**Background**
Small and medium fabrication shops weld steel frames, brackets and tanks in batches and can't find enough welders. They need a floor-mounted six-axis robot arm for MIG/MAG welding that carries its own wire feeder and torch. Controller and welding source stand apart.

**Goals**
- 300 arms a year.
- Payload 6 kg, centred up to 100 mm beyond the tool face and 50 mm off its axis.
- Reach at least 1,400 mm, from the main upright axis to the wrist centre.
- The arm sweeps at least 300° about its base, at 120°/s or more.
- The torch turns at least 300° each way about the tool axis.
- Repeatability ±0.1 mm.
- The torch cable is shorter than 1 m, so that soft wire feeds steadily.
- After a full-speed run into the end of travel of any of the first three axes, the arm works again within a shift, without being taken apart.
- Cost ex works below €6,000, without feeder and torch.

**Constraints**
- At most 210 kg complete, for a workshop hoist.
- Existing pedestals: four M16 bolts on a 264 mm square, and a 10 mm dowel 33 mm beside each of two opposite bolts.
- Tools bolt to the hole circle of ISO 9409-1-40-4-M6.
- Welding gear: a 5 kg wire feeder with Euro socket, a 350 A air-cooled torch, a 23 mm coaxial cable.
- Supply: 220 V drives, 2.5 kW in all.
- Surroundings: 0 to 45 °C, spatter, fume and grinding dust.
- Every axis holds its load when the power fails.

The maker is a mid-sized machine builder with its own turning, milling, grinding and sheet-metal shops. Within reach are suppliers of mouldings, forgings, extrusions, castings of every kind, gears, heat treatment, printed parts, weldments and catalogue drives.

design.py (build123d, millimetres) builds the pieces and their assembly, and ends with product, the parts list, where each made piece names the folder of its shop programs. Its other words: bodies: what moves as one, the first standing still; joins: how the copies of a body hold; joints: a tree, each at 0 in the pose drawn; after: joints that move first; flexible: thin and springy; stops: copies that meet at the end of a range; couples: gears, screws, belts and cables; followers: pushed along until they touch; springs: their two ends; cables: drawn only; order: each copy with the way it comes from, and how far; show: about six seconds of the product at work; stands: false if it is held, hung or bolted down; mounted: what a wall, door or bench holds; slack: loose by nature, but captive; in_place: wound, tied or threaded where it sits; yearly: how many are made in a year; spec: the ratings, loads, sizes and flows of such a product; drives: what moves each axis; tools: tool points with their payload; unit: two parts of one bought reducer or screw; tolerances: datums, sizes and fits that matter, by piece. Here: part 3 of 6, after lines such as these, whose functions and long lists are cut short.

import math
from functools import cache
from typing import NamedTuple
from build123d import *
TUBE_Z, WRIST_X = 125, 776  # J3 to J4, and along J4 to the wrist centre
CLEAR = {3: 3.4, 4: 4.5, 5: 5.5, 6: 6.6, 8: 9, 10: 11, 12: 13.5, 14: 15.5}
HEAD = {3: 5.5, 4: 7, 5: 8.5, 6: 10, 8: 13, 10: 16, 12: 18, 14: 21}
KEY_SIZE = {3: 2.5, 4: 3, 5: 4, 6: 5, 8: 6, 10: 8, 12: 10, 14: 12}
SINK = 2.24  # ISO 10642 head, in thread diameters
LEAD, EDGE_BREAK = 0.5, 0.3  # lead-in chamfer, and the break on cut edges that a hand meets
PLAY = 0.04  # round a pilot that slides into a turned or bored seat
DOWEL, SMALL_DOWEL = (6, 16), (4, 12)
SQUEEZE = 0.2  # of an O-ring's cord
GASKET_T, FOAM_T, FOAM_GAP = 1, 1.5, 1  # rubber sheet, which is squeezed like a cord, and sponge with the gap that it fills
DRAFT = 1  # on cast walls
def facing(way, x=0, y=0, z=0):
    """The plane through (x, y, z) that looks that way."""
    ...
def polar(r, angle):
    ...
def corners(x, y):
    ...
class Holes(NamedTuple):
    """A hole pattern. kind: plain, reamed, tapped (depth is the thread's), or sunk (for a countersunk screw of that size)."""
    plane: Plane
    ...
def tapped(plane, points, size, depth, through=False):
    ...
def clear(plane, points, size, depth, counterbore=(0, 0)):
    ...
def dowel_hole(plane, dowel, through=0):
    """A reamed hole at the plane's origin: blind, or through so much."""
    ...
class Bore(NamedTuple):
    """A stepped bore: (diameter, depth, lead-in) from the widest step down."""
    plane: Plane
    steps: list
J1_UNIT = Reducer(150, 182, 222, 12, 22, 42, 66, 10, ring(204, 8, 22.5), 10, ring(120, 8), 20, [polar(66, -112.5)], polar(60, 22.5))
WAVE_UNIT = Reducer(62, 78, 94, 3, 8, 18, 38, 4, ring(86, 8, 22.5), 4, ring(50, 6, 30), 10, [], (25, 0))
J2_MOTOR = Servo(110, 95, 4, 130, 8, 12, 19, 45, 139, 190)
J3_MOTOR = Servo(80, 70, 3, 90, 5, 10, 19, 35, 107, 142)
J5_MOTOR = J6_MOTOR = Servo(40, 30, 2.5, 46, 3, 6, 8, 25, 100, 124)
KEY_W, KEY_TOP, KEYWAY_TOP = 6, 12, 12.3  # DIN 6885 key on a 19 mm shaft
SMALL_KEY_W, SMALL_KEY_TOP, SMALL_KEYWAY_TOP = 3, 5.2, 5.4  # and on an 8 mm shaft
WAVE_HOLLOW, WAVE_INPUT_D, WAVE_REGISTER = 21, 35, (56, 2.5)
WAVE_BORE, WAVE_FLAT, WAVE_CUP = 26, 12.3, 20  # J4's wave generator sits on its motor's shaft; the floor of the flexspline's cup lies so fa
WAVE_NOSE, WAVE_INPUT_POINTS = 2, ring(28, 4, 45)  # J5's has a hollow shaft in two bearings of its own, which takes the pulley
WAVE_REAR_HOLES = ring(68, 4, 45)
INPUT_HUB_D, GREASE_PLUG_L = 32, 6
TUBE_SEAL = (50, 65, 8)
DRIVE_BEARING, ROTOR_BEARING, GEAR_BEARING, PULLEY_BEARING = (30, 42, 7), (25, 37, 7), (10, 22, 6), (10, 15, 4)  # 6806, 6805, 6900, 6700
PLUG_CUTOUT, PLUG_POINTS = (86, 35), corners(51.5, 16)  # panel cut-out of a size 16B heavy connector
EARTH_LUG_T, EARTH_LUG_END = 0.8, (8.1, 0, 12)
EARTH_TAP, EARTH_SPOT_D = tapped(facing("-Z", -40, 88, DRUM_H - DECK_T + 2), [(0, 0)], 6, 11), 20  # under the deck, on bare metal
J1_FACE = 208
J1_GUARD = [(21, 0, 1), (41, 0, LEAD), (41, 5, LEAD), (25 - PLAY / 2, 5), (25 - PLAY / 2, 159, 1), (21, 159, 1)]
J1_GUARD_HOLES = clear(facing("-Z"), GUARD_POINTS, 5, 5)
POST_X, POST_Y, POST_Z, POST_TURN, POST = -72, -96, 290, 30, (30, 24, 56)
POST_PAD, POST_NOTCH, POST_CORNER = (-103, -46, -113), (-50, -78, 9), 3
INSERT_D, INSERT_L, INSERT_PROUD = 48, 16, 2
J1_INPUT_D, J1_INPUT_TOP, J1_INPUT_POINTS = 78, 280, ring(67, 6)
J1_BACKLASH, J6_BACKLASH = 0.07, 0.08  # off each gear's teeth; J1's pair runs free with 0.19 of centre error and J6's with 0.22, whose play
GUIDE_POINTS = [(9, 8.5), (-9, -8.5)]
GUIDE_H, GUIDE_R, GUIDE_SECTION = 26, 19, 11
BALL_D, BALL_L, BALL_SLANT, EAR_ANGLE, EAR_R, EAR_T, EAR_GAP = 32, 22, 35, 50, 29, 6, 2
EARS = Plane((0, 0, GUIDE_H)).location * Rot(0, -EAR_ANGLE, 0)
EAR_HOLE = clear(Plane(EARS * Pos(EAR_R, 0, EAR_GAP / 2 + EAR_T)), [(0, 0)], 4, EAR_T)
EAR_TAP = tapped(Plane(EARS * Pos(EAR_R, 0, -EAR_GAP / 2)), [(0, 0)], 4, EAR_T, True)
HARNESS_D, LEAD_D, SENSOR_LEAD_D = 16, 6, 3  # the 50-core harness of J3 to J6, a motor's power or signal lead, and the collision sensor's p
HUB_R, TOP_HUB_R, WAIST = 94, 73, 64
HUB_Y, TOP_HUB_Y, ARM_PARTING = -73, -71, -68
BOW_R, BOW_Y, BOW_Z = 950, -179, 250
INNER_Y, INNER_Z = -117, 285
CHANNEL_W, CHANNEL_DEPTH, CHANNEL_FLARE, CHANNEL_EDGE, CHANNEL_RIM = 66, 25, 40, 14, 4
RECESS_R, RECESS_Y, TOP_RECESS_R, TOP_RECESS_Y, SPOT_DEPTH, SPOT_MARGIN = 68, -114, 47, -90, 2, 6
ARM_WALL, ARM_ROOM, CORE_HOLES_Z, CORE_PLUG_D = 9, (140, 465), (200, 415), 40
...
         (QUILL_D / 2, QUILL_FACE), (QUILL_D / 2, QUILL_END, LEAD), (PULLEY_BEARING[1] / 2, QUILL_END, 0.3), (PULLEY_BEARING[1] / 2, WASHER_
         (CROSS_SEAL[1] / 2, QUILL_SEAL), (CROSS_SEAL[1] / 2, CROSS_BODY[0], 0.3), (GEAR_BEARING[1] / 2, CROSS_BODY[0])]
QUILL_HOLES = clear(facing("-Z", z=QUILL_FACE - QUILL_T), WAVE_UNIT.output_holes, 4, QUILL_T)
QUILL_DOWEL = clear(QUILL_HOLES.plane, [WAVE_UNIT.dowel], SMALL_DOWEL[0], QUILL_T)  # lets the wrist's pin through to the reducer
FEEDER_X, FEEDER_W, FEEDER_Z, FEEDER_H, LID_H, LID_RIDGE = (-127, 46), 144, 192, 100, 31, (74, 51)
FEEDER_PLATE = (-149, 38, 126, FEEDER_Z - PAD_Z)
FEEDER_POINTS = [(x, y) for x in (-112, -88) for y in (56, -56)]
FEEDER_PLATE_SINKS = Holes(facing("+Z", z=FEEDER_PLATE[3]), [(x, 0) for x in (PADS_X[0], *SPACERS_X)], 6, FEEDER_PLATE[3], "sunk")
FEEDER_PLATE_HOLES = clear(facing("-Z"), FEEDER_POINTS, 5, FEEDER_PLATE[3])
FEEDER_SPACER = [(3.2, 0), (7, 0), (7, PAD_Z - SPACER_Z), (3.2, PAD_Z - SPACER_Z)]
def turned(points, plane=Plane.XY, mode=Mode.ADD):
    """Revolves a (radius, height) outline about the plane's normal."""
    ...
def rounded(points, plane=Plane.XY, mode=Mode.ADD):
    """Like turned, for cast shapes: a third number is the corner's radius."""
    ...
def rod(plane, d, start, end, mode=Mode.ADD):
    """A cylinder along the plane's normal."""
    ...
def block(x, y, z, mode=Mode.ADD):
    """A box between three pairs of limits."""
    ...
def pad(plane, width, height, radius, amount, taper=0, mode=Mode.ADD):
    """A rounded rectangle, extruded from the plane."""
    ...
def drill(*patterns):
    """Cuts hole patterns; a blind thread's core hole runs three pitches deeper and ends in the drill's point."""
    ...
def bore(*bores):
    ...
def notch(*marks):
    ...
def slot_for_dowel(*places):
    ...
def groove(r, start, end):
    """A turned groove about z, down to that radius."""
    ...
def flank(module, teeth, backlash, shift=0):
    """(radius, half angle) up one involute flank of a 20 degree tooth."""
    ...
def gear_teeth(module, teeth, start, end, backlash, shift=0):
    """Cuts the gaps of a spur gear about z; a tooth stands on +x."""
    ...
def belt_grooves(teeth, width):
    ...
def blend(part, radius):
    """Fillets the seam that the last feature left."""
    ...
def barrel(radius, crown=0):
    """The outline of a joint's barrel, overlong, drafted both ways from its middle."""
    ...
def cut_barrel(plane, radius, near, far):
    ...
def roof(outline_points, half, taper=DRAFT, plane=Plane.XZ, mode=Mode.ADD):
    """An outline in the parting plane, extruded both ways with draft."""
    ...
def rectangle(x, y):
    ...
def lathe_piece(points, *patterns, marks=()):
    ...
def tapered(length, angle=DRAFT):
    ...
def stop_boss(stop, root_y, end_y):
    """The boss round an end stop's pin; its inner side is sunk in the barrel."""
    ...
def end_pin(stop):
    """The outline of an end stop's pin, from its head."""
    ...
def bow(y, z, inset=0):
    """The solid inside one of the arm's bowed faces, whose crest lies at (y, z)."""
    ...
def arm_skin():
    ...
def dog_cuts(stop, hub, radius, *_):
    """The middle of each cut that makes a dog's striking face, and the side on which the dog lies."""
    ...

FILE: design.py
@cache
def arm_room():
    with BuildPart() as part:
        pad(facing("-Y", y=-80, z=sum(ARM_ROOM) / 2), 2 * (WAIST - ARM_WALL - 8), ARM_ROOM[1] - ARM_ROOM[0], 20, 100)
        add(bow(BOW_Y, BOW_Z, CHANNEL_DEPTH + ARM_WALL), mode=Mode.INTERSECT)
        add(bow(INNER_Y, INNER_Z, -ARM_WALL), mode=Mode.SUBTRACT)
        fillet(part.edges().filter_by(lambda e: e.bounding_box().size.Y < 0.1 or e.length > 30 or e.geom_type != GeomType.LINE), 4)
        for z in CORE_HOLES_Z:
            rod(facing("+Y", z=z), CORE_PLUG_D - 6, -126, -90)
    return part.part


def make_upper_arm():
    with BuildPart() as part:
        add(arm_skin())
        add(arm_room(), mode=Mode.SUBTRACT)
        block((-130, 130), (HUB_Y, 0), (-100, 200), Mode.SUBTRACT)
        block((-100, 100), (TOP_HUB_Y, 0), (200, 700), Mode.SUBTRACT)
        with BuildSketch(*(place for dogs in (J2_DOGS, J3_DOGS) for place, _ in dog_cuts(*dogs))):
            SlotOverall(*DOG_CUT)
        extrude(amount=DOG_CUT_DEPTH, mode=Mode.SUBTRACT)
        rod(J2_OUTPUT_HOLES.plane, 2 * RECESS_R - SPOT_MARGIN, 0, 5, Mode.SUBTRACT)
        rod(J3_OUTPUT_HOLES.plane, 2 * TOP_RECESS_R - SPOT_MARGIN, 0, 5, Mode.SUBTRACT)
        for taps in SADDLE_TAPS:
            pad(taps.plane, *SADDLE_SEAT, 40, mode=Mode.SUBTRACT)
        pad(facing("-Y", FLANGE_X - 20, LAND_Y, sum(LAND_Z) / 2), 40, LAND_Z[1] - LAND_Z[0], LAND_CORNER, 60, mode=Mode.SUBTRACT)
        rod(ARM_EARTH_TAP.plane, EARTH_SPOT_D, 0, 10, Mode.SUBTRACT)
        bore(J2_PILOT, J3_PILOT, *CENTRE_RING_SEATS, *PORT_RING_SEATS, *CORE_SEATS)
        drill(CORE_VENTS, J2_OUTPUT_HOLES, J3_OUTPUT_HOLES, J2_GREASE, J3_GREASE, *SADDLE_TAPS, ARM_EARTH_TAP, PLATE_TAPS)
        slot_for_dowel(*ARM_DOWEL_SLOTS)
        notch(*ARM_MARKS)
    return part.part


def make_harness_saddle():
    with BuildPart() as part:
        pad(Plane.XY, *SADDLE[:2], SADDLE_CORNER, SADDLE[2])
        with BuildSketch(Plane.XZ):
            SlotOverall(2 * SADDLE_GROOVE, SADDLE_SLOT, rotation=90)
        extrude(amount=SADDLE[1], both=True, mode=Mode.SUBTRACT)
        chamfer(part.edges(Select.LAST).filter_by(Plane.XZ).filter_by(lambda edge: edge.center().Z > 1), SADDLE_EDGE)
        drill(SADDLE_HOLES)
    return part.part

def make_guard_plate():
    left, reach = FLANGE_X - PLATE_T, BEND_R + PLATE_T
    with BuildPart() as part:
        pad(facing("-Y", 0, PLATE_Y, sum(PLATE_Z) / 2), PLATE_W, PLATE_Z[1] - PLATE_Z[0], PLATE_CORNER, -PLATE_T)
        block((left, left + reach), (PLATE_Y, PLATE_Y + PLATE_T), PLATE_Z, Mode.SUBTRACT)
        with BuildSketch(Plane.XY.offset(FLANGE_Z[0])) as section:
            Polygon((left, PLATE_Y), (left + reach + 1, PLATE_Y), (left + reach + 1, PLATE_Y + PLATE_T), (FLANGE_X, PLATE_Y + PLATE_T), (FLANGE_X, FLANGE_Y), (left, FLANGE_Y))
            fillet(section.vertices().sort_by_distance((left, PLATE_Y, 0))[0], reach)
            fillet(section.vertices().sort_by_distance((FLANGE_X, PLATE_Y + PLATE_T, 0))[0], BEND_R)
        extrude(amount=FLANGE_Z[1] - FLANGE_Z[0])
        fillet(part.edges().filter_by(Axis.X).group_by(Axis.Y)[-1], FLANGE_CORNER)
        drill(GUARD_PLATE_HOLES)
    return part.part


# ================================================================ elbow
TUBE_AXIS = facing("+X", z=TUBE_Z)


def tangent_point(x, z, radius, side):
    """Where a line from (x, z) touches the circle about the origin."""
    return polar(radius, math.degrees(math.atan2(z, x) + side * math.acos(radius / math.hypot(x, z))))


@cache
def elbow_skin():
    with BuildPart() as part:
        rounded([(0, TUBE_TAIL), (TAIL_R, TUBE_TAIL + 1, 12), (TUBE_R, TAPER_X), (TUBE_R, TUBE_END), (0, TUBE_END)], TUBE_AXIS.rotated((90, 0, 0)))
        rounded(barrel(ELBOW_R, 400), facing("+Y").rotated((0, 90, 0)))
        blend(part, NECK_BLEND)
        with BuildPart() as gussets:
            with BuildSketch(Plane.XZ.offset(-GUSSET_T / 2)):
                Polygon(GUSSET_REAR[:2], tangent_point(*GUSSET_REAR, 1), (0, 0), tangent_point(*GUSSET_FRONT, -1), GUSSET_FRONT[:2], (0, GUSSET_FRONT[1]))
            extrude(amount=GUSSET_T)
            fillet(gussets.edges().filter_by(Plane.XZ).filter_by(lambda edge: 150 < edge.length < 400), GUSSET_ROUND)
        blend(part, GUSSET_BLEND)
        cut_barrel(facing("+Y"), ELBOW_R, ELBOW_NEAR, ELBOW_FAR)
        pad(facing("-Y", GLAND_X, 0, TUBE_Z), *(v + 2 * tapered(-GLAND_Y) for v in GLAND_BOX), -GLAND_Y, DRAFT)
        blend(part, GLAND_BLEND)
        add(stop_boss(J3_STOP, 0, J3_BOSS_Y))
        blend(part, END_BOSS_EDGE)
        for x in PADS_X:
            roof(rectangle((x - PAD[0] / 2, x + PAD[0] / 2), (TUBE_Z + 30, PAD_Z + 2)), PAD[1] / 2, 2 * DRAFT)
        block((TUBE_TAIL, TUBE_END), (-20, 20), (PAD_Z, PAD_Z + 5), Mode.SUBTRACT)
    return part.part


@cache
def elbow_rooms():
    inner, neck = TUBE_R - TUBE_WALL, WAVE_UNIT.body_d / 2 - 2.5
    step, collar = TUBE_END - J4_SEAT.steps[0][1] + 2.5, TUBE_END - J4_COLLAR
    with BuildPart() as part:
        rounded([(0, TUBE_TAIL + TUBE_WALL), (TAIL_R - TUBE_WALL, TUBE_TAIL + TUBE_WALL, 8), (inner, TAPER_X), (inner, collar - 14, 8), (neck, collar, 2), (neck, step, 2),
                 (inner - 1.5, step, 2), (inner - 1.5, TUBE_END), (0, TUBE_END)], TUBE_AXIS)
        pad(facing("+Z", sum(SPACERS_X) / 2, 0, SPACER_Z - SPACER_TAPS.depth), 70, 20, 8, 15, mode=Mode.SUBTRACT)
        pad(GLAND_TAPS.plane, *GLAND_WINDOW, GLAND_Y + 10)
        rod(CLIP_TAP.plane, CLIP_BOSS_D, 0, -16, Mode.SUBTRACT)
        (flange_d, flange, _), (body_d, body, _), (pilot_d, floor, _), *_ = J3_SEAT.steps
        step, ledge, bottom, seat, throat = ELBOW_NEAR + flange - 2.5, ELBOW_NEAR + body - 2.5, ELBOW_NEAR + floor - 2.5, J3_MOTOR_Y + 2.5, J3_MOTOR.pilot_d / 2 - 2.5
        rounded([(0, ELBOW_NEAR), (flange_d / 2 - 2.5, ELBOW_NEAR), (flange_d / 2 - 2.5, step, 3), (body_d / 2 - 2.5, step, 3), (body_d / 2 - 2.5, ledge, 3), (pilot_d / 2 - 2.5, ledge, 2), (pilot_d / 2 - 2.5, bottom, 3),
                 (throat, bottom), (throat, seat), (J3_POCKET_R - 2, seat, 3), (J3_POCKET_R, ELBOW_FAR), (0, ELBOW_FAR)], facing("+Y"))
    return part.part


def make_elbow_housing():
    with BuildPart() as part:
        add(elbow_skin())
        add(elbow_rooms(), mode=Mode.SUBTRACT)
        rod(J3_MOTOR_SEAT.plane, J3_SPOT_D, 0, 5, Mode.SUBTRACT)
        for x, y in SPACER_TAPS.points:
            rod(facing("+Z", x, y, SPACER_Z), SPACER_SPOT_D, 0, 5, Mode.SUBTRACT)
        rod(LEAD_OUT.plane, LEAD_SPOT_D, 0, 5, Mode.SUBTRACT)
        bore(J3_SEAT, J3_MOTOR_SEAT, J4_SEAT, J3_STOP_SEAT)
        drill(J3_TAPS, J3_MOTOR_TAPS, J4_TAPS, GLAND_TAPS, FEEDER_PAD_TAPS, SPARE_PAD_TAPS, SPACER_TAPS, LEAD_OUT, CLIP_TAP, TIE_HOLES, J3_STOP_VENT)
        notch(J3_ELBOW_MARK, J4_ELBOW_MARK)
    return part.part


def make_elbow_stop_pin():
    return lathe_piece(end_pin(J3_STOP), J3_PULLER_TAP)


@cache
def gland_skin():
    with BuildPart() as part:
        pad(Plane.XY, *GLAND_BOX, GLAND_T, DRAFT)
        neck = GLAND_NECK_D / 2
        rounded([(0, 0), (neck + 6, 0), (neck + 6, GLAND_T - 0.2), (neck + 1.5, GLAND_T + 1, 3), (neck, GLAND_L, 1), (0, GLAND_L)])
    return part.part


def make_gland_cover():
    with BuildPart() as part:
        add(gland_skin())
        rod(Plane.XY, GLAND_BORE, 0, GLAND_L, Mode.SUBTRACT)
        bore(GLAND_SEAT)
        drill(GLAND_HOLES)
    return part.part


def make_gland_gasket():
    with BuildPart() as part:
        pad(Plane.XY, *GLAND_BOX, GASKET_T)
        pad(Plane.XY, *GLAND_WINDOW, GASKET_T, mode=Mode.SUBTRACT)
        drill(clear(facing("-Z"), GLAND_POINTS, 4, GASKET_T))
    return part.part


# ================================================================ forearm
BEAM_MIDDLE = BEAM_X / 2


def beam_outline(plane, radius):
    with BuildSketch(plane) as shape:
        with Locations((BEAM_MIDDLE, 0)):
            SlotCenterToCenter(-BEAM_X, 2 * radius)
    return shape.sketch


def forearm_body(wall, start):
    """The domed stub on the roll axis and the step over to the beam, less a wall."""
    radius = TUBE_R - wall
    with BuildPart() as part:
        with BuildSketch():
            with Locations((DOME_X, 0)):
                Circle(radius)
                Rectangle(DOME_X - start, 2 * radius, align=(Align.MAX, Align.CENTER))
            split(bisect_by=Plane.XZ, keep=Keep.BOTTOM)
        revolve(axis=Axis.X)
        for y, rear, front, half in STEP_OVER:
            with BuildSketch(facing("-Y", (rear + front) / 2, y)):
                SlotOverall(front - rear - 2 * wall, 2 * (half - wall))
        loft()
    return part.part


@cache
def forearm_skin():
    with BuildPart() as part:
        extrude(beam_outline(facing("-Y", y=BEAM_IN), BEAM_R), BEAM_IN - BEAM_OUT)
        roof(rectangle((2 * BEAM_X, -BEAM_X), (2 * BEAM_OUT, BEAM_IN)), 2 * BEAM_R, plane=Plane.XY, mode=Mode.INTERSECT)
        fillet(part.edges().filter_by(lambda edge: edge.bounding_box().min.Y > BEAM_IN - 2 and edge.bounding_box().size.Z + abs(edge.center().Z) > 1), 3)
        add(forearm_body(0, STUB_X))
    return part.part


@cache
def forearm_room():
    inner = BEAM_R - BEAM_WALL - 0.5
    with BuildPart() as part:
        extrude(beam_outline(facing("-Y", y=BEAM_IN - BEAM_WALL - 0.5), inner), BEAM_IN - BEAM_WALL - 0.5 - BEAM_OUT)
        fillet(part.faces().sort_by(Axis.Y)[-1].edges(), 3)
        rod(facing("+Y"), 2 * BEAM_R - 2, J5_WALL_Y, BEAM_IN, Mode.SUBTRACT)
        add(forearm_body(TUBE_WALL + 0.5, STUB_X + STUB_WALL))
        rod(facing("+X"), SPIGOT_BORE, STUB_X - SPIGOT_L, STUB_X + STUB_WALL + 2)
        for x, z in COVER_POINTS:
            rod(facing("-Y", x, 0, z), 11, -J5_WALL_Y - 4, -BEAM_OUT, Mode.SUBTRACT)
        for (middle, y), taps in zip(WRIST_MOTORS, LEDGE_TAPS):
            for x, z in taps.points:
                pad(facing("-Y", middle + x, y + 2, z * 1.2), 14, 27, 6, y + 2 - BEAM_IN + BEAM_WALL - 1, mode=Mode.SUBTRACT)
                rod(facing("-Y", middle + x, y, z), LEDGE_D, -3, 0, Mode.SUBTRACT)
        for x, z in JUNCTION_TAPS.points:
            rod(JUNCTION_TAPS.plane.shift_origin(JUNCTION_TAPS.plane.from_local_coords((x, z))), JUNCTION_BOSS_D, 0, JUNCTION_Y - BEAM_IN, Mode.SUBTRACT)
        turned([(0, J5_WALL_Y - 1), (WAVE_UNIT.body_d / 2 - 2.5, J5_WALL_Y - 1), (WAVE_UNIT.body_d / 2 - 2.5, BEAM_IN), (0, BEAM_IN)], facing("+Y"))
    return part.part


def make_forearm():
    with BuildPart() as part:
        add(forearm_skin())
        turned([(0, 0), (STUB_D / 2, 0), (STUB_D / 2, SPIGOT_L, 1), (0, SPIGOT_L)], facing("-X", STUB_X))
        add(forearm_room(), mode=Mode.SUBTRACT)
        bore(J5_SEAT)
        drill(J5_TAPS, COVER_TAPS, *LEDGE_TAPS, JUNCTION_TAPS, KEEPER_HOLE, STUB_DOWEL)
        notch(J5_BEAM_MARK)
    return part.part


@cache
def cover_skin():
    with BuildPart() as part:
        extrude(beam_outline(Plane.XY, BEAM_R), COVER_H, taper=DRAFT)
        fillet(part.faces().sort_by(Axis.Z)[-1].edges(), COVER_EDGE)
    return part.part


@cache
def cover_room():
    with BuildPart() as part:
        extrude(beam_outline(Plane.XY, BEAM_R - COVER_WALL - 1), COVER_H - COVER_WALL, taper=2)
        fillet(part.faces().sort_by(Axis.Z)[-1].edges(), COVER_EDGE - COVER_WALL - 1)
        for x, y in COVER_POINTS:
            turned([(0, 0), (6.5, 0), (7, COVER_H), (0, COVER_H)], facing("+Z", x, y), Mode.SUBTRACT)
    return part.part


def make_beam_cover():
    with BuildPart() as part:
        add(cover_skin())
        add(cover_room(), mode=Mode.SUBTRACT)
        drill(COVER_HOLES)
    return part.part


def make_cover_gasket():
    with BuildPart() as part:
        with BuildSketch():
            add(beam_outline(Plane.XY, BEAM_R - 0.5))
            add(beam_outline(Plane.XY, BEAM_R - BEAM_WALL - 0.5), mode=Mode.SUBTRACT)
            with Locations(COVER_POINTS):
                Circle(5.4)
                Circle(CLEAR[4] / 2, mode=Mode.SUBTRACT)
        extrude(amount=GASKET_T)
    return part.part


def make_motor_plate():
    with BuildPart() as part:
        with BuildSketch():
            Polygon(*MOTOR_PLATE)
            Circle(J5_MOTOR.pilot_d / 2 + 0.1, mode=Mode.SUBTRACT)
            with Locations(SLOT_POINTS):
                SlotCenterToCenter(3, CLEAR[4], mode=Mode.SUBTRACT)
        extrude(amount=MOTOR_PLATE_T)
        drill(PLATE_MOTOR_TAPS)
    return part.part


def pulley(points, teeth, width, *holes, keyway=()):
    with BuildPart() as part:
        turned(points)
        belt_grooves(teeth, width)
        if keyway:
            block((0, keyway[1]), (-keyway[0] / 2, keyway[0] / 2), (-20, 20), Mode.SUBTRACT)
        drill(*holes)
    return part.part


def make_bend_motor_pulley():
    return pulley(J5_MOTOR_PULLEY, J5_TEETH[0], J5_FACE_W, J5_MOTOR_SET, keyway=(SMALL_KEY_W, SMALL_KEYWAY_TOP))


def make_bend_pulley():
    return pulley(J5_PULLEY, J5_TEETH[1], J5_FACE_W, J5_PULLEY_HOLES)


def make_twist_motor_pulley():
    return pulley(J6_MOTOR_PULLEY, J6_TEETH[0], J6_FACE_W, J6_MOTOR_SET, keyway=(SMALL_KEY_W, SMALL_KEYWAY_TOP))


def make_twist_pulley():
    return pulley(J6_PULLEY, J6_TEETH[1], J6_FACE_W, keyway=(J6_KEY[0], J6_KEYWAY_TOP))


# ================================================================ wrist
@cache
def wrist_skin():
    with BuildPart() as part:
        rounded([(0, 0), (WRIST_R + 2, 0), (HEAD_R, 28, 40), (HEAD_R, HEAD_FRONT - HEAD_CHAMFER), (HEAD_R - HEAD_CHAMFER, HEAD_FRONT), (0, HEAD_FRONT)], facing("+X").rotated((180, 0, 0)))
        # the way for the torch cable
        with BuildPart(mode=Mode.SUBTRACT) as way:
            roof(rectangle((-20, HEAD_BACK), (WEB_Y, 80)), 60, -DRAFT, Plane.XY)
            fillet(way.edges().filter_by(lambda edge: edge.center().X > 0 > edge.center().Y and edge.bounding_box().size.Z > 1), 4)
        fillet(part.edges(Select.NEW).filter_by(lambda edge: edge.center().X > HEAD_BACK - 0.1 and edge.center().Y > WEB_Y + 5 and abs(edge.center().Z) > 1), HEAD_ROUND)
        rod(facing("+Y"), 2 * WRIST_R, WRIST_OUT, WRIST_IN)
    return part.part


def make_wrist_body():
    with BuildPart() as part:
        add(wrist_skin())
        bore(HEAD_SEAT, WRIST_PILOT, WRIST_ROOM)
        drill(CAP_TAPS, J5_OUTPUT_HOLES, J5_OUTPUT_DOWEL, LID_TAPS, PINION_ACCESS, PINION_BORE, SLEEVE_SET, WRIST_FILL)
        bore(Bore(PINION_ACCESS.plane.offset(-PINION_ACCESS.depth), [(PINION_BORE.size, 1, PINION_LEAD)]))
        notch(J5_WRIST_MARK)
    return part.part


def make_hollow_shaft():
    with BuildPart() as part:
        turned(J6_SHAFT)
        groove(*J6_GROOVE)
        gear_teeth(J6_MODULE, J6_GEAR_TEETH, WHEEL_X, BEARING_X, J6_BACKLASH, -J6_SHIFT)
        drill(J6_SHAFT_TAPS, J6_SHAFT_DOWEL, *WHEEL_PIN_HOLES)
    return part.part


def make_split_gear():
    with BuildPart() as part:
        turned(SPLIT_GEAR)
        gear_teeth(J6_MODULE, J6_GEAR_TEETH, 0, SPLIT_W, J6_BACKLASH, -J6_SHIFT)
        drill(*SPLIT_PIN_HOLES)
    return part.part


def make_gear_spring():
    """Drawn as its two pins hold it open."""
    with BuildPart() as part:
        with BuildSketch(Plane.XZ):
            with Locations((SPRING_R, 0)):
                Rectangle(SPRING_WIRE, SPRING_WIRE)
        revolve(axis=Axis.Z, revolution_arc=SPRING_ARC)
    return part.part


def make_quill():
    return lathe_piece(QUILL, QUILL_HOLES, QUILL_DOWEL)


def bevel_flat():
    block((BEVEL_FLAT, 6), (-5, 5), (0, BEVEL_FLAT_END), Mode.SUBTRACT)


def make_cross_shaft():
    with BuildPart() as part:
        turned(CROSS_SHAFT)
        bevel_flat()
        add(KEY_SEAT.location * make_key(), mode=Mode.SUBTRACT)
        drill(SHAFT_TAP, CROSS_END_TAP)
    return part.part


def make_pinion_shaft():
    with BuildPart() as part:
        turned(PINION_SHAFT)
        gear_teeth(J6_MODULE, J6_PINION_TEETH, *PINION_X, J6_BACKLASH, J6_SHIFT)
        bevel_flat()
        drill(SHAFT_TAP)
    return part.part


def make_swivel_guard_tube():
    return lathe_piece(J1_GUARD, J1_GUARD_HOLES)


def make_roll_motor_housing():
    return lathe_piece(J4_HOUSING, DRIVE_HOLES)


def make_roll_motor_shield():
    return lathe_piece(J4_SHIELD, SHIELD_HOLES, BRAKE_TAPS, STATOR_LEAD_HOLE)


def make_roll_motor_shaft():
    with BuildPart() as part:
        turned(J4_SHAFT)
        for *ends, height in ROTOR_FLATS:
            block((height, WAVE_BORE), (-6, 6), ends, Mode.SUBTRACT)
    return part.part

def make_roll_guard_tube():
    return lathe_piece(J4_TUBE)


def make_roll_hub():
    with BuildPart() as part:
        turned(J4_HUB)
        block((SLIT_X, TUBE_R), (-TUBE_R, TUBE_R), (SLIT_Z, SLIT_Z + SLIT_W), Mode.SUBTRACT)
        block((SLIT_X, TUBE_R), (-SLIT_W / 2, SLIT_W / 2), (SLIT_Z, HUB_L), Mode.SUBTRACT)
        pad(facing("-Y", SLIT_LAND_AT[0], -SLIT_EAR, SLIT_LAND_AT[1]), *SLIT_LAND, TUBE_R, mode=Mode.SUBTRACT)
        drill(J4_OUTPUT_HOLES, J4_OUTPUT_DOWEL, SLIT_HOLES, SLIT_TAPS, HUB_DOWEL, KEEPER_TAP, LEAD_CLAMP_TAPS)
        notch(J4_HUB_MARK)
    return part.part


def make_hub_gasket():
    return sleeve(*HUB_GASKET, FOAM_T)


def make_lead_clamp():
    return lathe_piece(LEAD_CLAMP, LEAD_CLAMP_HOLES)


def make_wrist_lid():
    return lathe_piece(WRIST_LID, LID_HOLES)


def make_bearing_spacer():
    return lathe_piece(BEARING_SPACER)


def make_inner_spacer():
    return lathe_piece(INNER_SPACER)


def make_bearing_cap():
    with BuildPart() as part:
        turned(BEARING_CAP)
        groove(*CAP_GROOVE)
        drill(CAP_HOLES)
        notch(J6_CAP_MARK)
    return part.part


def make_tool_flange():
    return lathe_piece(TOOL_FLANGE, FLANGE_HOLES, TOOL_TAPS, TOOL_DOWEL, FLANGE_DOWEL, FLANGE_SENSOR_HOLE, marks=[J6_FLANGE_MARK])


def make_insulating_disc():
    return lathe_piece(INSULATOR, INSULATOR_HOLES, INSULATOR_PIN_HOLE, INSULATOR_SENSOR_HOLE)


def make_gear_spacer():
    return lathe_piece(BEVEL_SPACER)


def make_pinion_sleeve():
    with BuildPart() as part:
        turned(PINION_SLEEVE)
        groove(*SLEEVE_GROOVE)
    return part.part


def make_feeder_spacer():
    return lathe_piece(FEEDER_SPACER)


def make_feeder_plate():
    rear, front, width, thickness = FEEDER_PLATE
    with BuildPart() as part:
        with BuildSketch() as shape:
            Polygon((rear, -12), (FEEDER_X[0], -12), (FEEDER_X[0], -width / 2 - 2), (front, -width / 2 - 2), (front, width / 2 + 2), (FEEDER_X[0], width / 2 + 2), (FEEDER_X[0], 12), (rear, 12))
            fillet(shape.vertices(), 4)
        extrude(amount=thickness)
        drill(FEEDER_PLATE_SINKS, FEEDER_PLATE_HOLES)
    return part.part


# ================================================================ bought parts
def hex_socket(across, top, depth):
    with BuildSketch(Plane.XY.offset(top)) as socket:
        RegularPolygon(across / 2, 6, major_radius=False)
    extrude(socket.sketch, -depth, mode=Mode.SUBTRACT)


@cache
def make_cap_screw(size, length):
    """ISO 4762."""
    with BuildPart() as part:
        turned([(0, -length), (size / 2, -length, min(0.12 * size, 0.6)), (size / 2, 0), (HEAD[size] / 2, 0), (HEAD[size] / 2, size, 0.09 * size), (0, size)])
        hex_socket(KEY_SIZE[size], size, 0.55 * size)
    return part.part


@cache
def make_sunk_screw(size, length):
    """ISO 10642."""
    with BuildPart() as part:
        turned([(0, -length), (size / 2, -length, 0.1 * size), (size / 2, -(SINK - 1) * size / 2), (SINK * size / 2, 0), (0, 0)])
        hex_socket(0.62 * size, 0, 0.44 * size)
    return part.part


@cache
def make_set_screw(size, length):
    """ISO 4026."""
    with BuildPart() as part:
        turned([(0, -length), (size / 2, -length, min(0.12 * size, 0.6)), (size / 2, 0), (0, 0)])
        hex_socket(size / 2, 0, 0.39 * length)
    return part.part


def sleeve(inside, outside, length):
    return lathe_piece([(inside / 2, 0), (outside / 2, 0), (outside / 2, length), (inside / 2, length)])


def make_end_buffer(stop):
    return sleeve(stop.d - BUFFER_GRIP, stop.d + 2 * BUFFER_WALL, stop.buffer_l)


def make_bearing_rings(inside, outside, width, flange=None):
    race = inside + 0.32 * (outside - inside)
    rim = [(flange[0] / 2, 0), (flange[0] / 2, flange[1]), (outside / 2, flange[1])] if flange else [(outside / 2, 0, 0.3)]
    return sleeve(inside, race, width), lathe_piece([(race / 2 + 0.25, 0), *rim, (outside / 2, width, 0.3), (race / 2 + 0.25, width)])


def make_circlip():
    """DIN 471."""
    inside, outside, thickness = CIRCLIP
    with BuildPart() as part:
        with BuildSketch():
            Circle(outside / 2)
            lugs = [(inside / 2 + 3.4, side * 5) for side in (1, -1)]
            with Locations(lugs):
                Circle(3)
                Circle(1.25, mode=Mode.SUBTRACT)
            Circle(inside / 2, mode=Mode.SUBTRACT)
            Rectangle(outside, 3, align=(Align.MIN, Align.CENTER), mode=Mode.SUBTRACT)
        extrude(amount=thickness)
    return part.part


def make_wave_washer():
    """Three waves, drawn a tenth into its seat and its bearing."""
    inside, outside, thickness = WAVE_WASHER
    rise = (WASHER_ROOM + 0.2 - thickness) / 2
    rims = [Edge.make_spline([(*polar(d / 2, 15 * k), rise * (1 + math.cos(math.radians(45 * k))) - 0.1) for k in range(24)], periodic=True) for d in (inside, outside)]
    with BuildPart() as part:
        add(Solid.extrude(Face.make_surface_from_curves(*rims), (0, 0, thickness)))
    return part.part


def make_spring_pin():
    """ISO 8752, as it sits in its hole."""
    r, length = GEAR_PIN[0] / 2 + 0.01, GEAR_PIN[1]
    return lathe_piece([(0.6, 0), (r, 0, 0.2), (r, length, 0.2), (0.6, length)])


def make_key():
    """DIN 6885 A."""
    width, length = J6_KEY
    with BuildPart() as part:
        with BuildSketch():
            SlotOverall(length, width, rotation=90)
        extrude(amount=width)
    return part.part


def make_shaft_seal(inside, outside, width):
    """DIN 3760 A, with its press allowance; the lip is drawn a little into its shaft."""
    r, out = inside / 2, outside / 2 + 0.1
    return lathe_piece([(r + 0.6, 0), (out, 0, 0.3), (out, width, 0.3), (out - 1.5, width), (out - 1.5, 1.5), (r + 2, 1.5), (r + 2, width - 1), (r + 0.6, width - 1), (r - 0.2, width - 2)])


O_RING, O_GROOVE = 2.5, (3.4, 2)


@cache
def make_o_ring(inside, cord):
    with BuildPart() as part:
        Torus((inside + cord) / 2, cord / 2)
    return part.part


def case_ring(unit):
    return unit.body_d - 2 * O_GROOVE[1], O_RING


def body_end(unit):
    return unit.length - (unit.pilot[1] if unit.pilot else 0)


def o_ring_z(unit):
    return -(unit.flange_back + body_end(unit)) / 2


def output_taps(unit):
    return tapped(Plane.XY, unit.output_holes, unit.output_screw, unit.output_depth)


def case_holes(unit):
    return clear(Plane.XY.offset(-unit.flange_front), unit.case_holes, unit.screw, unit.flange_back - unit.flange_front)


def make_reducer_case(unit):
    """The pin ring of a cycloidal unit, with the outer races of its main bearings."""
    inner, body, flange = unit.output_d / 2 + 0.1, unit.body_d / 2, unit.flange_d / 2
    groove, root = o_ring_z(unit), body - O_GROOVE[1]
    pilot = [(unit.pilot[0] / 2, -body_end(unit)), (unit.pilot[0] / 2, -unit.length, LEAD)] if unit.pilot else []
    return lathe_piece([(inner, -unit.nose), (body, -unit.nose, 1), (body, -unit.flange_front), (flange, -unit.flange_front, LEAD), (flange, -unit.flange_back, LEAD), (body, -unit.flange_back),
                        (body, groove + O_GROOVE[0] / 2), (root, groove + O_GROOVE[0] / 2), (root, groove - O_GROOVE[0] / 2), (body, groove - O_GROOVE[0] / 2),
                        (body, -body_end(unit), 1), *pilot, (inner, -unit.length)], case_holes(unit))


def carrier_dowel(unit):
    return dowel_hole(facing("+Z", *unit.dowel), DOWEL)


def make_reducer_carrier(unit):
    """The carrier with its cranks and discs."""
    r, room = unit.output_d / 2, INPUT_HUB_D / 2 + 0.5
    seat = J1_INPUT_D / 2 + 0.1
    hollow = [(seat, -unit.length), (seat, -30.1), (seat + 4, -30.1), (seat + 4, -12.9), (26, -12.9), (26, 0)]
    return lathe_piece([(r, 0, 1), (r, -unit.length), *(hollow if unit is J1_UNIT else [(room, -unit.length), (room, -6), (11, -6), (11, 0)])], output_taps(unit),
                       Holes(Plane.XY, unit.grease_ports, 5, unit.length), carrier_dowel(unit))


CENTRE_TAPS = tapped(facing("-Z", z=J1_FACE - J1_INPUT_TOP), J1_INPUT_POINTS, 5, 11)


def make_centre_shaft():
    """With the inner rings of its bearings."""
    top, r = J1_FACE - J1_INPUT_TOP, J1_INPUT_D / 2
    return lathe_piece([(28, -13), (r + 4, -13), (r + 4, -30), (r, -30), (r, top, LEAD), (28, top)], CENTRE_TAPS)


def make_input_gear(motor, reach):
    """Measured from the motor's face; keyed on its shaft and drawn against its end by a screw."""
    start, hub = motor.pilot_h + 1, motor.shaft_l + 5
    with BuildPart() as part:
        turned([(motor.shaft_d / 2, start, LEAD), (INPUT_HUB_D / 2, start, 1), (INPUT_HUB_D / 2, hub, 1), (9, hub), (9, reach, 1), (CLEAR[6] / 2, reach), (CLEAR[6] / 2, motor.shaft_l), (motor.shaft_d / 2, motor.shaft_l)])
        block((0, KEYWAY_TOP), (-KEY_W / 2, KEY_W / 2), (start, motor.shaft_l), Mode.SUBTRACT)
    return part.part


WAVE_REAR_TAPS = tapped(facing("-Z", z=-WAVE_UNIT.length), WAVE_REAR_HOLES, 4, 10)
WAVE_INPUT_TAPS = tapped(facing("-Z", z=-WAVE_UNIT.length - WAVE_NOSE), WAVE_INPUT_POINTS, 3, 8)
WAVE_DOWEL = dowel_hole(facing("+Z", *WAVE_UNIT.dowel), SMALL_DOWEL)


def make_wave_case(o_ring=()):
    """Circular spline and the outer ring of the crossed roller bearing; J4's has an O-ring's groove in its back."""
    u, room, (register_d, register), cup = WAVE_UNIT, WAVE_INPUT_D / 2 + 0.1, WAVE_REGISTER, -WAVE_CUP - 0.2
    with BuildPart() as part:
        turned([(u.output_d / 2 + 0.1, -u.nose), (38, -u.nose, LEAD), (38, -u.flange_front), (u.flange_d / 2, -u.flange_front, LEAD), (u.flange_d / 2, -u.flange_back, LEAD), (u.body_d / 2, -u.flange_back),
                (u.body_d / 2, -u.length, LEAD), (register_d / 2, -u.length, 0.3), (register_d / 2, register - u.length), (room, register - u.length), (room, cup), (u.output_d / 2 + 0.1, cup)])
        if o_ring:
            inside, cord = o_ring
            turned(rectangle((inside / 2 - 0.4, inside / 2 + cord + 0.1), (-u.length, (1 - SQUEEZE) * cord - u.length)), mode=Mode.SUBTRACT)
        drill(case_holes(u), WAVE_REAR_TAPS)
    return part.part


def make_wave_output(seal=()):
    """Flexspline and the inner ring of the crossed roller bearing; J4's has a seat for the seal on the motor's shaft."""
    r, hollow = WAVE_UNIT.output_d / 2, WAVE_HOLLOW / 2
    seat = [(seal[1] / 2, -WAVE_CUP, LEAD), (seal[1] / 2, NOSE_SEAT - WAVE_CUP), (hollow, NOSE_SEAT - WAVE_CUP)] if seal else [(hollow, -WAVE_CUP)]
    return lathe_piece([(hollow, 0, LEAD), (r, 0, LEAD), (r, -WAVE_CUP), *seat], output_taps(WAVE_UNIT), WAVE_DOWEL)


def make_wave_generator():
    front, back = -WAVE_CUP - 0.5, WAVE_REGISTER[1] - WAVE_UNIT.length
    with BuildPart() as part:
        turned([(WAVE_BORE / 2, front), (WAVE_INPUT_D / 2, front, LEAD), (WAVE_INPUT_D / 2, back), (WAVE_BORE / 2, back, 0.3)])
        block((WAVE_FLAT + PLAY / 2, WAVE_BORE / 2 + 1), (-4.5, 4.5), (back + 1, front))
    return part.part


def make_wave_input():
    """Wave generator and hollow shaft, with the inner rings of its two bearings."""
    back = -WAVE_UNIT.length - WAVE_NOSE
    return lathe_piece([(WAVE_HOLLOW / 2, -WAVE_CUP - 0.5), (WAVE_INPUT_D / 2, -WAVE_CUP - 0.5), (WAVE_INPUT_D / 2, back, 0.3), (WAVE_HOLLOW / 2, back)], WAVE_INPUT_TAPS)


def make_stator():
    """The stack of a frameless motor, with its potted end turns."""
    (inside, outside, length), (turns_in, turns_out, turns) = STATOR, END_TURNS
    return lathe_piece([(turns_in / 2, -turns), (turns_out / 2, -turns, 1), (turns_out / 2, 0), (outside / 2, 0), (outside / 2, length), (turns_out / 2, length), (turns_out / 2, length + turns, 1),
                        (turns_in / 2, length + turns), (turns_in / 2, length), (inside / 2, length), (inside / 2, 0), (turns_in / 2, 0)])


def make_hollow_case(inside, outside, length):
    """The fixed part of the roll drive's brake or encoder."""
    return lathe_piece([(inside / 2 + 0.2, 0), (outside / 2, 0, LEAD), (outside / 2, length, LEAD), (inside / 2 + 0.2, length)], clear(facing("+Z", z=length), BRAKE_POINTS, 3, length))


def make_hollow_hub(inside, _, length, collar):
    """Their turning part, with a D-shaped bore and a collar to stop on."""
    r, neck = ROTOR_BEARING[0] / 2, ROTOR_SHOULDER_D / 2
    with BuildPart() as part:
        turned([(r, 1 - collar, 0.3), (neck, 1 - collar), (neck, 1), (inside / 2, 1), (inside / 2, length - 1), (r, length - 1)])
        block((END_FLAT + PLAY / 2, r + 1), (-4, 4), (1.5, length - 1))
    return part.part


def elbow_plug(z, base, d, drop, way):
    """A right-angle circular plug under a motor."""
    block((-d / 2 - 3, d / 2 + 3), (-base - 7, -base + 6), (z - d / 2 - 3, z + d / 2 + 3))
    # the coupling nut, in two rings
    nut, band = drop - d, (drop - d - 9) / 2
    turned([(0, 0), (d / 2 - 1, 0), (d / 2 - 1, 9), (d / 2 + 1, 9, 0.7), (d / 2 + 1, 8 + band, 0.7), (d / 2 - 0.5, 8 + band), (d / 2 - 0.5, 10 + band), (d / 2 + 1, 10 + band, 0.7), (d / 2 + 1, nut, 0.7), (0, nut)],
           facing("-Y", 0, -base, z))
    with BuildSketch(facing("-Y", 0, d - base - drop, z)) as section:
        Circle(d / 2)
    revolve(section.sketch, Axis((way * d * 0.6, d - base - drop, z), (0, 0, way)), 90)
    mouth = facing("+X" if way > 0 else "-X", 0, d * 0.4 - base - drop, z)
    # the cable gland's nut
    rod(mouth, d - 4, d * 0.6, d * 0.7)
    turned([(0, d * 0.7), (d / 2 - 0.5, d * 0.7, 0.7), (d / 2 - 0.5, d * 1.1, 0.7), (0, d * 1.1)], mouth)
    rod(mouth, d - 9, d * 1.1, d * 1.35)


def big_plugs(m):
    """(z, base, diameter, drop) of the power plug and the encoder plug."""
    return [(-m.body + 43, m.frame / 2, 37, 91), (-m.body - 27, m.frame / 2 - 8, 32, 76)]


def plug_mouth(plug, way):
    z, base, d, drop = plug
    return way * d * 1.35, d * 0.4 - base - drop, z


def small_plug(m):
    """The middle of the power socket on the -y side."""
    return 0, -m.frame / 2 - 0.08 * m.frame, -m.body + 0.1 * m.frame


def outlet(m, side):
    """Where a wrist motor's power (1) or signal lead (-1) leaves it, toward the flange."""
    return side * OUTLET[0] / 4, -m.frame / 2 - OUTLET[1] / 2, OUTLET[2] - m.body


def make_motor_case(m, way=0):
    """Flange, stator, brake and encoder."""
    relief, middle = m.holes[0][0] - HEAD[m.screw] / 2 - 0.6, m.body + 0.6 * (m.length - m.body)
    with BuildPart() as part:
        with BuildSketch() as face:
            Rectangle(m.frame, m.frame)
            Circle(m.hole_circle / 2 + 0.85 * m.screw, mode=Mode.INTERSECT)
        extrude(amount=-m.flange)
        with BuildSketch():
            add(face.sketch)
            with Locations(corners(relief + 20, relief + 20)):
                RectangleRounded(40, 40, HEAD[m.screw] / 2, mode=Mode.SUBTRACT)
        extrude(amount=-m.body)
        rod(Plane.XY, m.pilot_d, 0, m.pilot_h)
        with BuildSketch():
            RectangleRounded(0.86 * m.frame, 0.86 * m.frame, 2)
            with Locations(corners(relief + 20, relief + 20)):
                RectangleRounded(40, 40, 1, mode=Mode.SUBTRACT)
        extrude(amount=-middle)
        pad(Plane.XY, 0.68 * m.frame, 0.68 * m.frame, 0.12 * m.frame, -m.length)
        fillet(part.faces().sort_by(Axis.Z)[0].edges(), 0.04 * m.frame)
        if way:
            for plug in big_plugs(m):
                elbow_plug(*plug, way)
        elif m is J5_MOTOR:
            block((-OUTLET[0] / 2, OUTLET[0] / 2), (-m.frame / 2 - OUTLET[1], 0), (1 - middle, OUTLET[2] - m.body))
        else:
            _, y, z = small_plug(m)
            block((-0.16 * m.frame, 0.16 * m.frame), (y, 0), (z - 0.13 * m.frame, z + 0.13 * m.frame))
            block((-0.12 * m.frame, 0.12 * m.frame), (y + 0.04 * m.frame, 0), (-middle + 1, -m.body - 0.08 * m.frame))
            # the shells of its plugs, and the recesses of its end cap's two screws
            rod(facing("-Y", 0, y, z), 16, 0, 12)
            rod(facing("-Y", 0, y, -m.body - 13), 13, -4, 6)
            rod(facing("-Y", 0, y, -m.body - 26.5), 9, -22, 2)
            for side in (1, -1):
                rod(facing("+X", side * 0.43 * m.frame, 9, 11 - middle), 9, -4, 4, Mode.SUBTRACT)
        if m is J2_MOTOR:
            pad(facing("+Y", 0, 0, 26 - m.body), 74, 52, 2, m.frame / 2 + 11)
        rod(Plane.XY, m.shaft_d + 0.2, m.pilot_h, -m.length + 6, Mode.SUBTRACT)
        rod(Plane.XY, 0.52 * m.frame + 1, -m.flange - 4, -0.8 * m.body - 1, Mode.SUBTRACT)
        drill(motor_holes(m))
    return part.part


def motor_holes(m):
    return clear(facing("-Z", z=-m.flange), m.holes, m.screw, m.flange)


def shaft_tap(m):
    return tapped(facing("+Z", z=m.shaft_l), [(0, 0)], 6, 17)


def make_motor_rotor(m):
    with BuildPart() as part:
        rod(Plane.XY, m.shaft_d, m.shaft_l, -m.length + 8)
        rod(Plane.XY, 0.52 * m.frame, -m.flange - 5, -0.8 * m.body)
        if m.shaft_d > 10:
            block((5, KEY_TOP), (-KEY_W / 2, KEY_W / 2), (m.pilot_h + 6, m.shaft_l - 2))
            drill(shaft_tap(m))
        else:
            block((2, SMALL_KEY_TOP), (-SMALL_KEY_W / 2, SMALL_KEY_W / 2), (m.shaft_l - 18, m.shaft_l - 2))
    return part.part


def make_mitre_gear():
    """Straight teeth, D-shaped bore; the apex lies at the origin."""
    pitch_r, slope = BEVEL_MODULE * BEVEL_TEETH / 2, math.sqrt(0.5)
    cone = pitch_r / slope
    toe, side = 1 - BEVEL_FACE / cone, flank(BEVEL_MODULE, BEVEL_TEETH / slope, BEVEL_BACKLASH)
    heel = [polar(side[0][0] - 0.6, side[0][1]), *(polar(r, a) for r, a in side)]
    heel = [Vector(s * slope, way * t, 2 * pitch_r - s * slope) for way in (1, -1) for s, t in heel[::way]]
    root = (side[0][0] * slope, 2 * pitch_r - side[0][0] * slope)
    with BuildPart() as part:
        turned([(BEVEL_BORE / 2, BEVEL_FRONT), (root[0] * toe - 1, BEVEL_FRONT), (root[0] * toe, root[1] * toe), root, (8, 16), (8, BEVEL_BACK), (BEVEL_BORE / 2, BEVEL_BACK, 0.2)])
        tooth = Solid.make_loft([Wire.make_polygon([p * k for p in heel]) for k in (toe + 0.005, 0.995)], True)
        with PolarLocations(0, BEVEL_TEETH):
            add(tooth)
        block((BEVEL_BORE / 2 - SHAFT_FLAT, 5), (-2.6, 2.6), (BEVEL_FRONT, BEVEL_BACK))
    return part.part


def make_belt(teeth, distance, width):
    """The back of a toothed belt, from the driven pulley at the origin to the motor's."""
    small, large = (tip_r(n) for n in teeth)
    lean = 90 + math.degrees(math.asin((large - small) / distance))
    with BuildPart() as part:
        with BuildSketch():
            for grow, mode in ((BELT_T, Mode.ADD), (0, Mode.SUBTRACT)):
                (a, b), (c, d) = polar(large + grow, lean), polar(small + grow, lean)
                with BuildLine():
                    ThreePointArc((a, b), (large + grow, 0), (a, -b))
                    ThreePointArc((c - distance, d), (-distance - small - grow, 0), (c - distance, -d))
                    Line((a, b), (c - distance, d))
                    Line((a, -b), (c - distance, -d))
                make_face(mode=mode)
        extrude(amount=width / 2, both=True)
    return part.part


def make_lifting_eye():
    """DIN 580 M12."""
    with BuildPart() as part:
        turned([(0, -20.5), (6, -20.5, 1), (6, 0), (15, 0), (13, 8), (7, 10), (0, 10)])
        with Locations(Plane.XZ * Pos(0, 26)):
            Torus(21, 6)
    return part.part


@cache
def make_dowel(d, length):
    """ISO 2338 m6."""
    r = d / 2 + 0.005
    return lathe_piece([(0, 0), (r, 0, d / 10), (r, length, d / 10), (0, length)])


@cache
def make_diamond_pin(d, length):
    """The lower half is pressed in, m6. The upper half slides in, and bears only on two lands across the radius, so it never fights the pilot."""
    pressed, free = d / 2 + 0.005, (d - PLAY) / 2
    with BuildPart() as pin:
        add(lathe_piece([(0, 0), (pressed, 0, d / 10), (pressed, length / 2), (free, length / 2), (free, length, d / 10), (0, length)]))
        with BuildSketch(Plane.XY.offset(length / 2)):
            Circle(d)
            Polygon((0.35 * d, 0), (0, 0.75 * d), (-0.35 * d, 0), (0, -0.75 * d), align=None, mode=Mode.SUBTRACT)
        extrude(amount=length / 2, mode=Mode.SUBTRACT)
    return pin.part


def make_earth_lug():
    """DIN 46234 for M6."""
    with BuildPart() as part:
        rod(Plane.XY, 11, 0, EARTH_LUG_T)
        block((0, 8.5), (-2.2, 2.2), (0, EARTH_LUG_T))
        block((7.7, 8.5), (-2.2, 2.2), (0, 6))
        rod(facing("+Z", 8.1), 4.6, 5, EARTH_LUG_END[2])
        rod(Plane.XY, 6.5, 0, EARTH_LUG_T, Mode.SUBTRACT)
    return part.part


def make_edge_ring():
    """Soft lining of the guard tube's lower mouth, where the cables bend away."""
    inner, outer = J1_GUARD[0][0], TUBE_SEAL[0] / 2
    return lathe_piece([(inner - 1.5, -8), (inner + 0.2, -8, LEAD), (inner + 0.2, 0), (outer, 0), (outer, 2, 1), (inner - 1.5, 2, 1.5)])


def make_end_cap(d, length):
    """DIN 443, a little over its bore."""
    r = d / 2 + 0.06
    return lathe_piece([(0, 0), (r, 0), (r, -length, LEAD), (r - 1.2, -length), (r - 1.2, -1.5), (0, -1.5)])


def make_heavy_connector():
    """Size 16B bulkhead housing with its insert, and the grip frame to which the cables are tied."""
    with BuildPart() as part:
        pad(Plane.XY, 113, 43, 5, 5)
        pad(Plane.XY, 93, 43, 6, 29)
        pad(Plane.XY, PLUG_CUTOUT[0] - 3, PLUG_CUTOUT[1] - 2, 2, -22)
        block((-41, 41), (HARNESS_D / 2, HARNESS_D / 2 + 3), (-22, -42))
        block((-37, 37), (HARNESS_D / 2, HARNESS_D / 2 + 3), (-22, -34), Mode.SUBTRACT)
        pad(Plane.XY.offset(29), 84, 34, 3, -16, mode=Mode.SUBTRACT)
        with Locations(Plane.XY.offset(13)):
            with GridLocations(9, 9, 8, 3):
                Cylinder(1.2, 10, align=(Align.CENTER, Align.CENTER, Align.MIN))
        drill(clear(facing("+Z", z=5), PLUG_POINTS, 4, 5))
    return part.part


def make_guide_ring():
    """It clamps the harness, whose loop to the upper arm takes up the shoulder's travel."""
    with BuildPart() as part:
        pad(Plane.XY, *POST[:2], POST_CORNER, 3)
        turned([(0, 3), (7.5, 3), (6, 8), (0, 8)])
        with Locations(facing("+Y", z=GUIDE_H)):
            Torus(GUIDE_R, GUIDE_SECTION / 2)
        pad(Plane(EARS * Pos(EAR_R - 3, 0, -EAR_GAP / 2 - EAR_T)), 15, 9, 4, EAR_GAP + 2 * EAR_T)
        pad(Plane(EARS * Pos(EAR_R - 6, 0, -EAR_GAP / 2)), 26, 14, 1, EAR_GAP, mode=Mode.SUBTRACT)
        with Locations((0, 0, GUIDE_H)):
            Sphere(BALL_D / 2, mode=Mode.SUBTRACT)
        drill(clear(facing("+Z", z=3), GUIDE_POINTS, 3, 3), EAR_HOLE, EAR_TAP)
    return part.part


def make_guide_ball():
    """A little over its seat and under the harness."""
    bend, waist = 3 * HARNESS_D, HARNESS_D / 2 - 0.2
    with BuildPart() as part:
        with BuildSketch(Plane.XZ):
            Circle(BALL_D / 2 + 0.2)
            with Locations((waist + bend, 0)):
                Circle(bend, mode=Mode.INTERSECT)
            Rectangle(2 * BALL_D, BALL_L, mode=Mode.INTERSECT)
        revolve(axis=Axis.Z)
    return part.part


def make_saddle_pad():
    with BuildPart() as part:
        Box(*SADDLE_PAD, align=(Align.CENTER, Align.CENTER, Align.MIN))
    return part.part


RISERS = [(9, -11, 5, -17), (6, -13, -6, -27), (9, 3, 12, 13), (6, 12, 2, 23), (HARNESS_D, 2, -9, -2)]  # diameter of each cable, its place in the swivel's guard tube, and along the connector


def rubber_insert(d, length, ways, nose=()):
    """It sits tight in a seat of that diameter. ways: the diameter and the place of each cable; nose: diameter and end of a collar that lines the clamp's mouth."""
    with BuildPart() as part:
        turned([(0, 0), (d / 2 + 0.2, 0, 1), (d / 2 + 0.2, length), (0, length)])
        if nose:
            rod(Plane.XY, nose[0], length, nose[1])
        for size, x, y, *_ in ways:
            rod(facing("+Z", x, y), size, 0, 2 * length, Mode.SUBTRACT)
    return part.part


def make_cable_insert():
    return rubber_insert(INSERT_D, INSERT_L + INSERT_PROUD, RISERS)


def make_lead_insert():
    return rubber_insert(*LEAD_INSERT, [(LEAD_D, *way) for way in LEAD_WAYS], (LEAD_MOUTH - 0.4, LEAD_CLAMP_H + 0.5))

def make_tube_bush():
    """Its rim is no wider than the guard tube, with which it passes the motor's shaft."""
    inner, outer, throat = J4_GUARD[0] / 2 + 0.04, J4_GUARD[1] / 2, 7.9
    with BuildPart() as part:
        rounded([(throat, -3, 1.3), (outer, -3, 0.7), (outer, 0), (inner, 0), (inner, 8, 0.3), (throat, 8, 0.7)])
    return part.part


def make_lead_clip():
    """DIN 3016, with its rubber lining, closed on the leads."""
    with BuildPart() as part:
        with BuildSketch(Plane.YZ):
            with Locations((CLIP_REACH, CLIP_LIFT)):
                Circle(CLIP_D / 2 + CLIP_T)
            Polygon(*rectangle((-CLIP_W / 2, CLIP_REACH), (0, CLIP_T)), align=None)
            with Locations((CLIP_REACH, CLIP_LIFT)):
                Circle(CLIP_D / 2, mode=Mode.SUBTRACT)
            Rectangle(4 * CLIP_REACH, 2, align=(Align.CENTER, Align.MAX), mode=Mode.SUBTRACT)
        extrude(amount=CLIP_W / 2, both=True)
        drill(clear(facing("+Z", z=CLIP_T), [(0, 0)], 5, CLIP_T))
    return part.part


def latch_lug(size, places):
    """The ramp at a socket's mouth, on the plug's +y side, that the plug's latch drops behind."""
    (width, barb), wall = PLUG_LATCH, size[1] / 2 + 1.2
    with BuildPart(mode=Mode.PRIVATE) as lug:
        with BuildSketch(Plane.YZ):
            Polygon((wall - 0.5, -2), (wall + barb, -2), (wall, 0), (wall - 0.5, 0), align=None)
        extrude(amount=width / 2, both=True)
    add([place * lug.part for place in places])


def sockets(size, places):
    """Cuts the pockets for plugs of that size and for their latches."""
    (width, depth), (latch, _) = size, PLUG_LATCH
    with BuildPart(mode=Mode.PRIVATE) as pocket:
        block((-width / 2 - 0.1, width / 2 + 0.1), (-depth / 2 - 0.1, depth / 2 + 0.1), (-PLUG_NOSE - 0.2, 0))
        block((-latch / 2 - 0.2, latch / 2 + 0.2), (depth / 2 + 1.2, depth / 2 + 9), (-6, 0))
    add([place * pocket.part for place in places], mode=Mode.SUBTRACT)
    latch_lug(size, places)


def make_harness_breakout():
    """The moulded boot in which the harness ends, on a block of keyed sockets."""
    r, inner = GLAND_SEAT.steps[0][0] / 2 + 0.2, HARNESS_D / 2
    with BuildPart() as part:
        turned([(inner, 0), (r, 0), (r, 16, LEAD), (13, 16), (inner + 2, 30), (inner + 1.2, GLAND_L), (inner, GLAND_L)])
        pad(Plane.XY, *SOCKET_BLOCK[:2], 6, -SOCKET_BLOCK[2])
        for size, places in ((POWER_PLUG, POWER_SOCKETS), (SIGNAL_PLUG, SIGNAL_SOCKETS), (SENSOR_PLUG, [SENSOR_SOCKET])):
            sockets(size, places)
    return part.part


def make_junction_block():
    """Four keyed sockets, into whose backs the wrist leads' contacts are pushed."""
    with BuildPart() as part:
        pad(facing("+Z", y=PLUG_L / 2), *JUNCTION[:2], 1, JUNCTION[2])
        pad(Plane.XY, *JUNCTION_FOOT[:2], 3, JUNCTION_FOOT[2])
        sockets(POWER_PLUG, JUNCTION_SOCKETS[::2])
        sockets(SIGNAL_PLUG, JUNCTION_SOCKETS[1::2])
        drill(clear(facing("+Z", z=JUNCTION_FOOT[2]), JUNCTION_TAPS.points, 4, JUNCTION_FOOT[2]))
    return part.part


def make_plug(width, depth):
    """A keyed plug with a thumb latch."""
    (latch, barb), arm = PLUG_LATCH, depth / 2 + 1.3 + PLUG_LATCH[1]
    with BuildPart() as part:
        block((-width / 2, width / 2), (-depth / 2, depth / 2), (-PLUG_NOSE, 0))
        block((-width / 2 - 0.5, width / 2 + 0.5), (-depth / 2 - 0.5, depth / 2 + 0.5), (0, PLUG_L))
        with BuildSketch(Plane.YZ):
            Polygon((depth / 2, 7), (arm, 7), (arm, -2.1), (arm - barb, -2.1), (arm - barb, -2.6), (arm + 0.8, -5), (arm + 0.8, PLUG_L), (arm, PLUG_L), (arm, 8), (depth / 2, 8), align=None)
        extrude(amount=latch / 2, both=True)
    return part.part


def make_grommet():
    r = LEAD_OUT.size / 2
    with BuildPart() as part:
        turned([(0, -7), (r + 0.15, -7, LEAD), (r + 0.15, 0), (r + 2, 0), (r + 2, 2, LEAD), (0, 2)])
        for d, x, y in GROMMET_WAYS:
            rod(facing("+Z", x, y), d, -7, 2, Mode.SUBTRACT)
    return part.part


FEEDER_TAPS = tapped(facing("-Z"), FEEDER_POINTS, 5, 12)
FEEDER_L = FEEDER_X[1] - FEEDER_X[0]
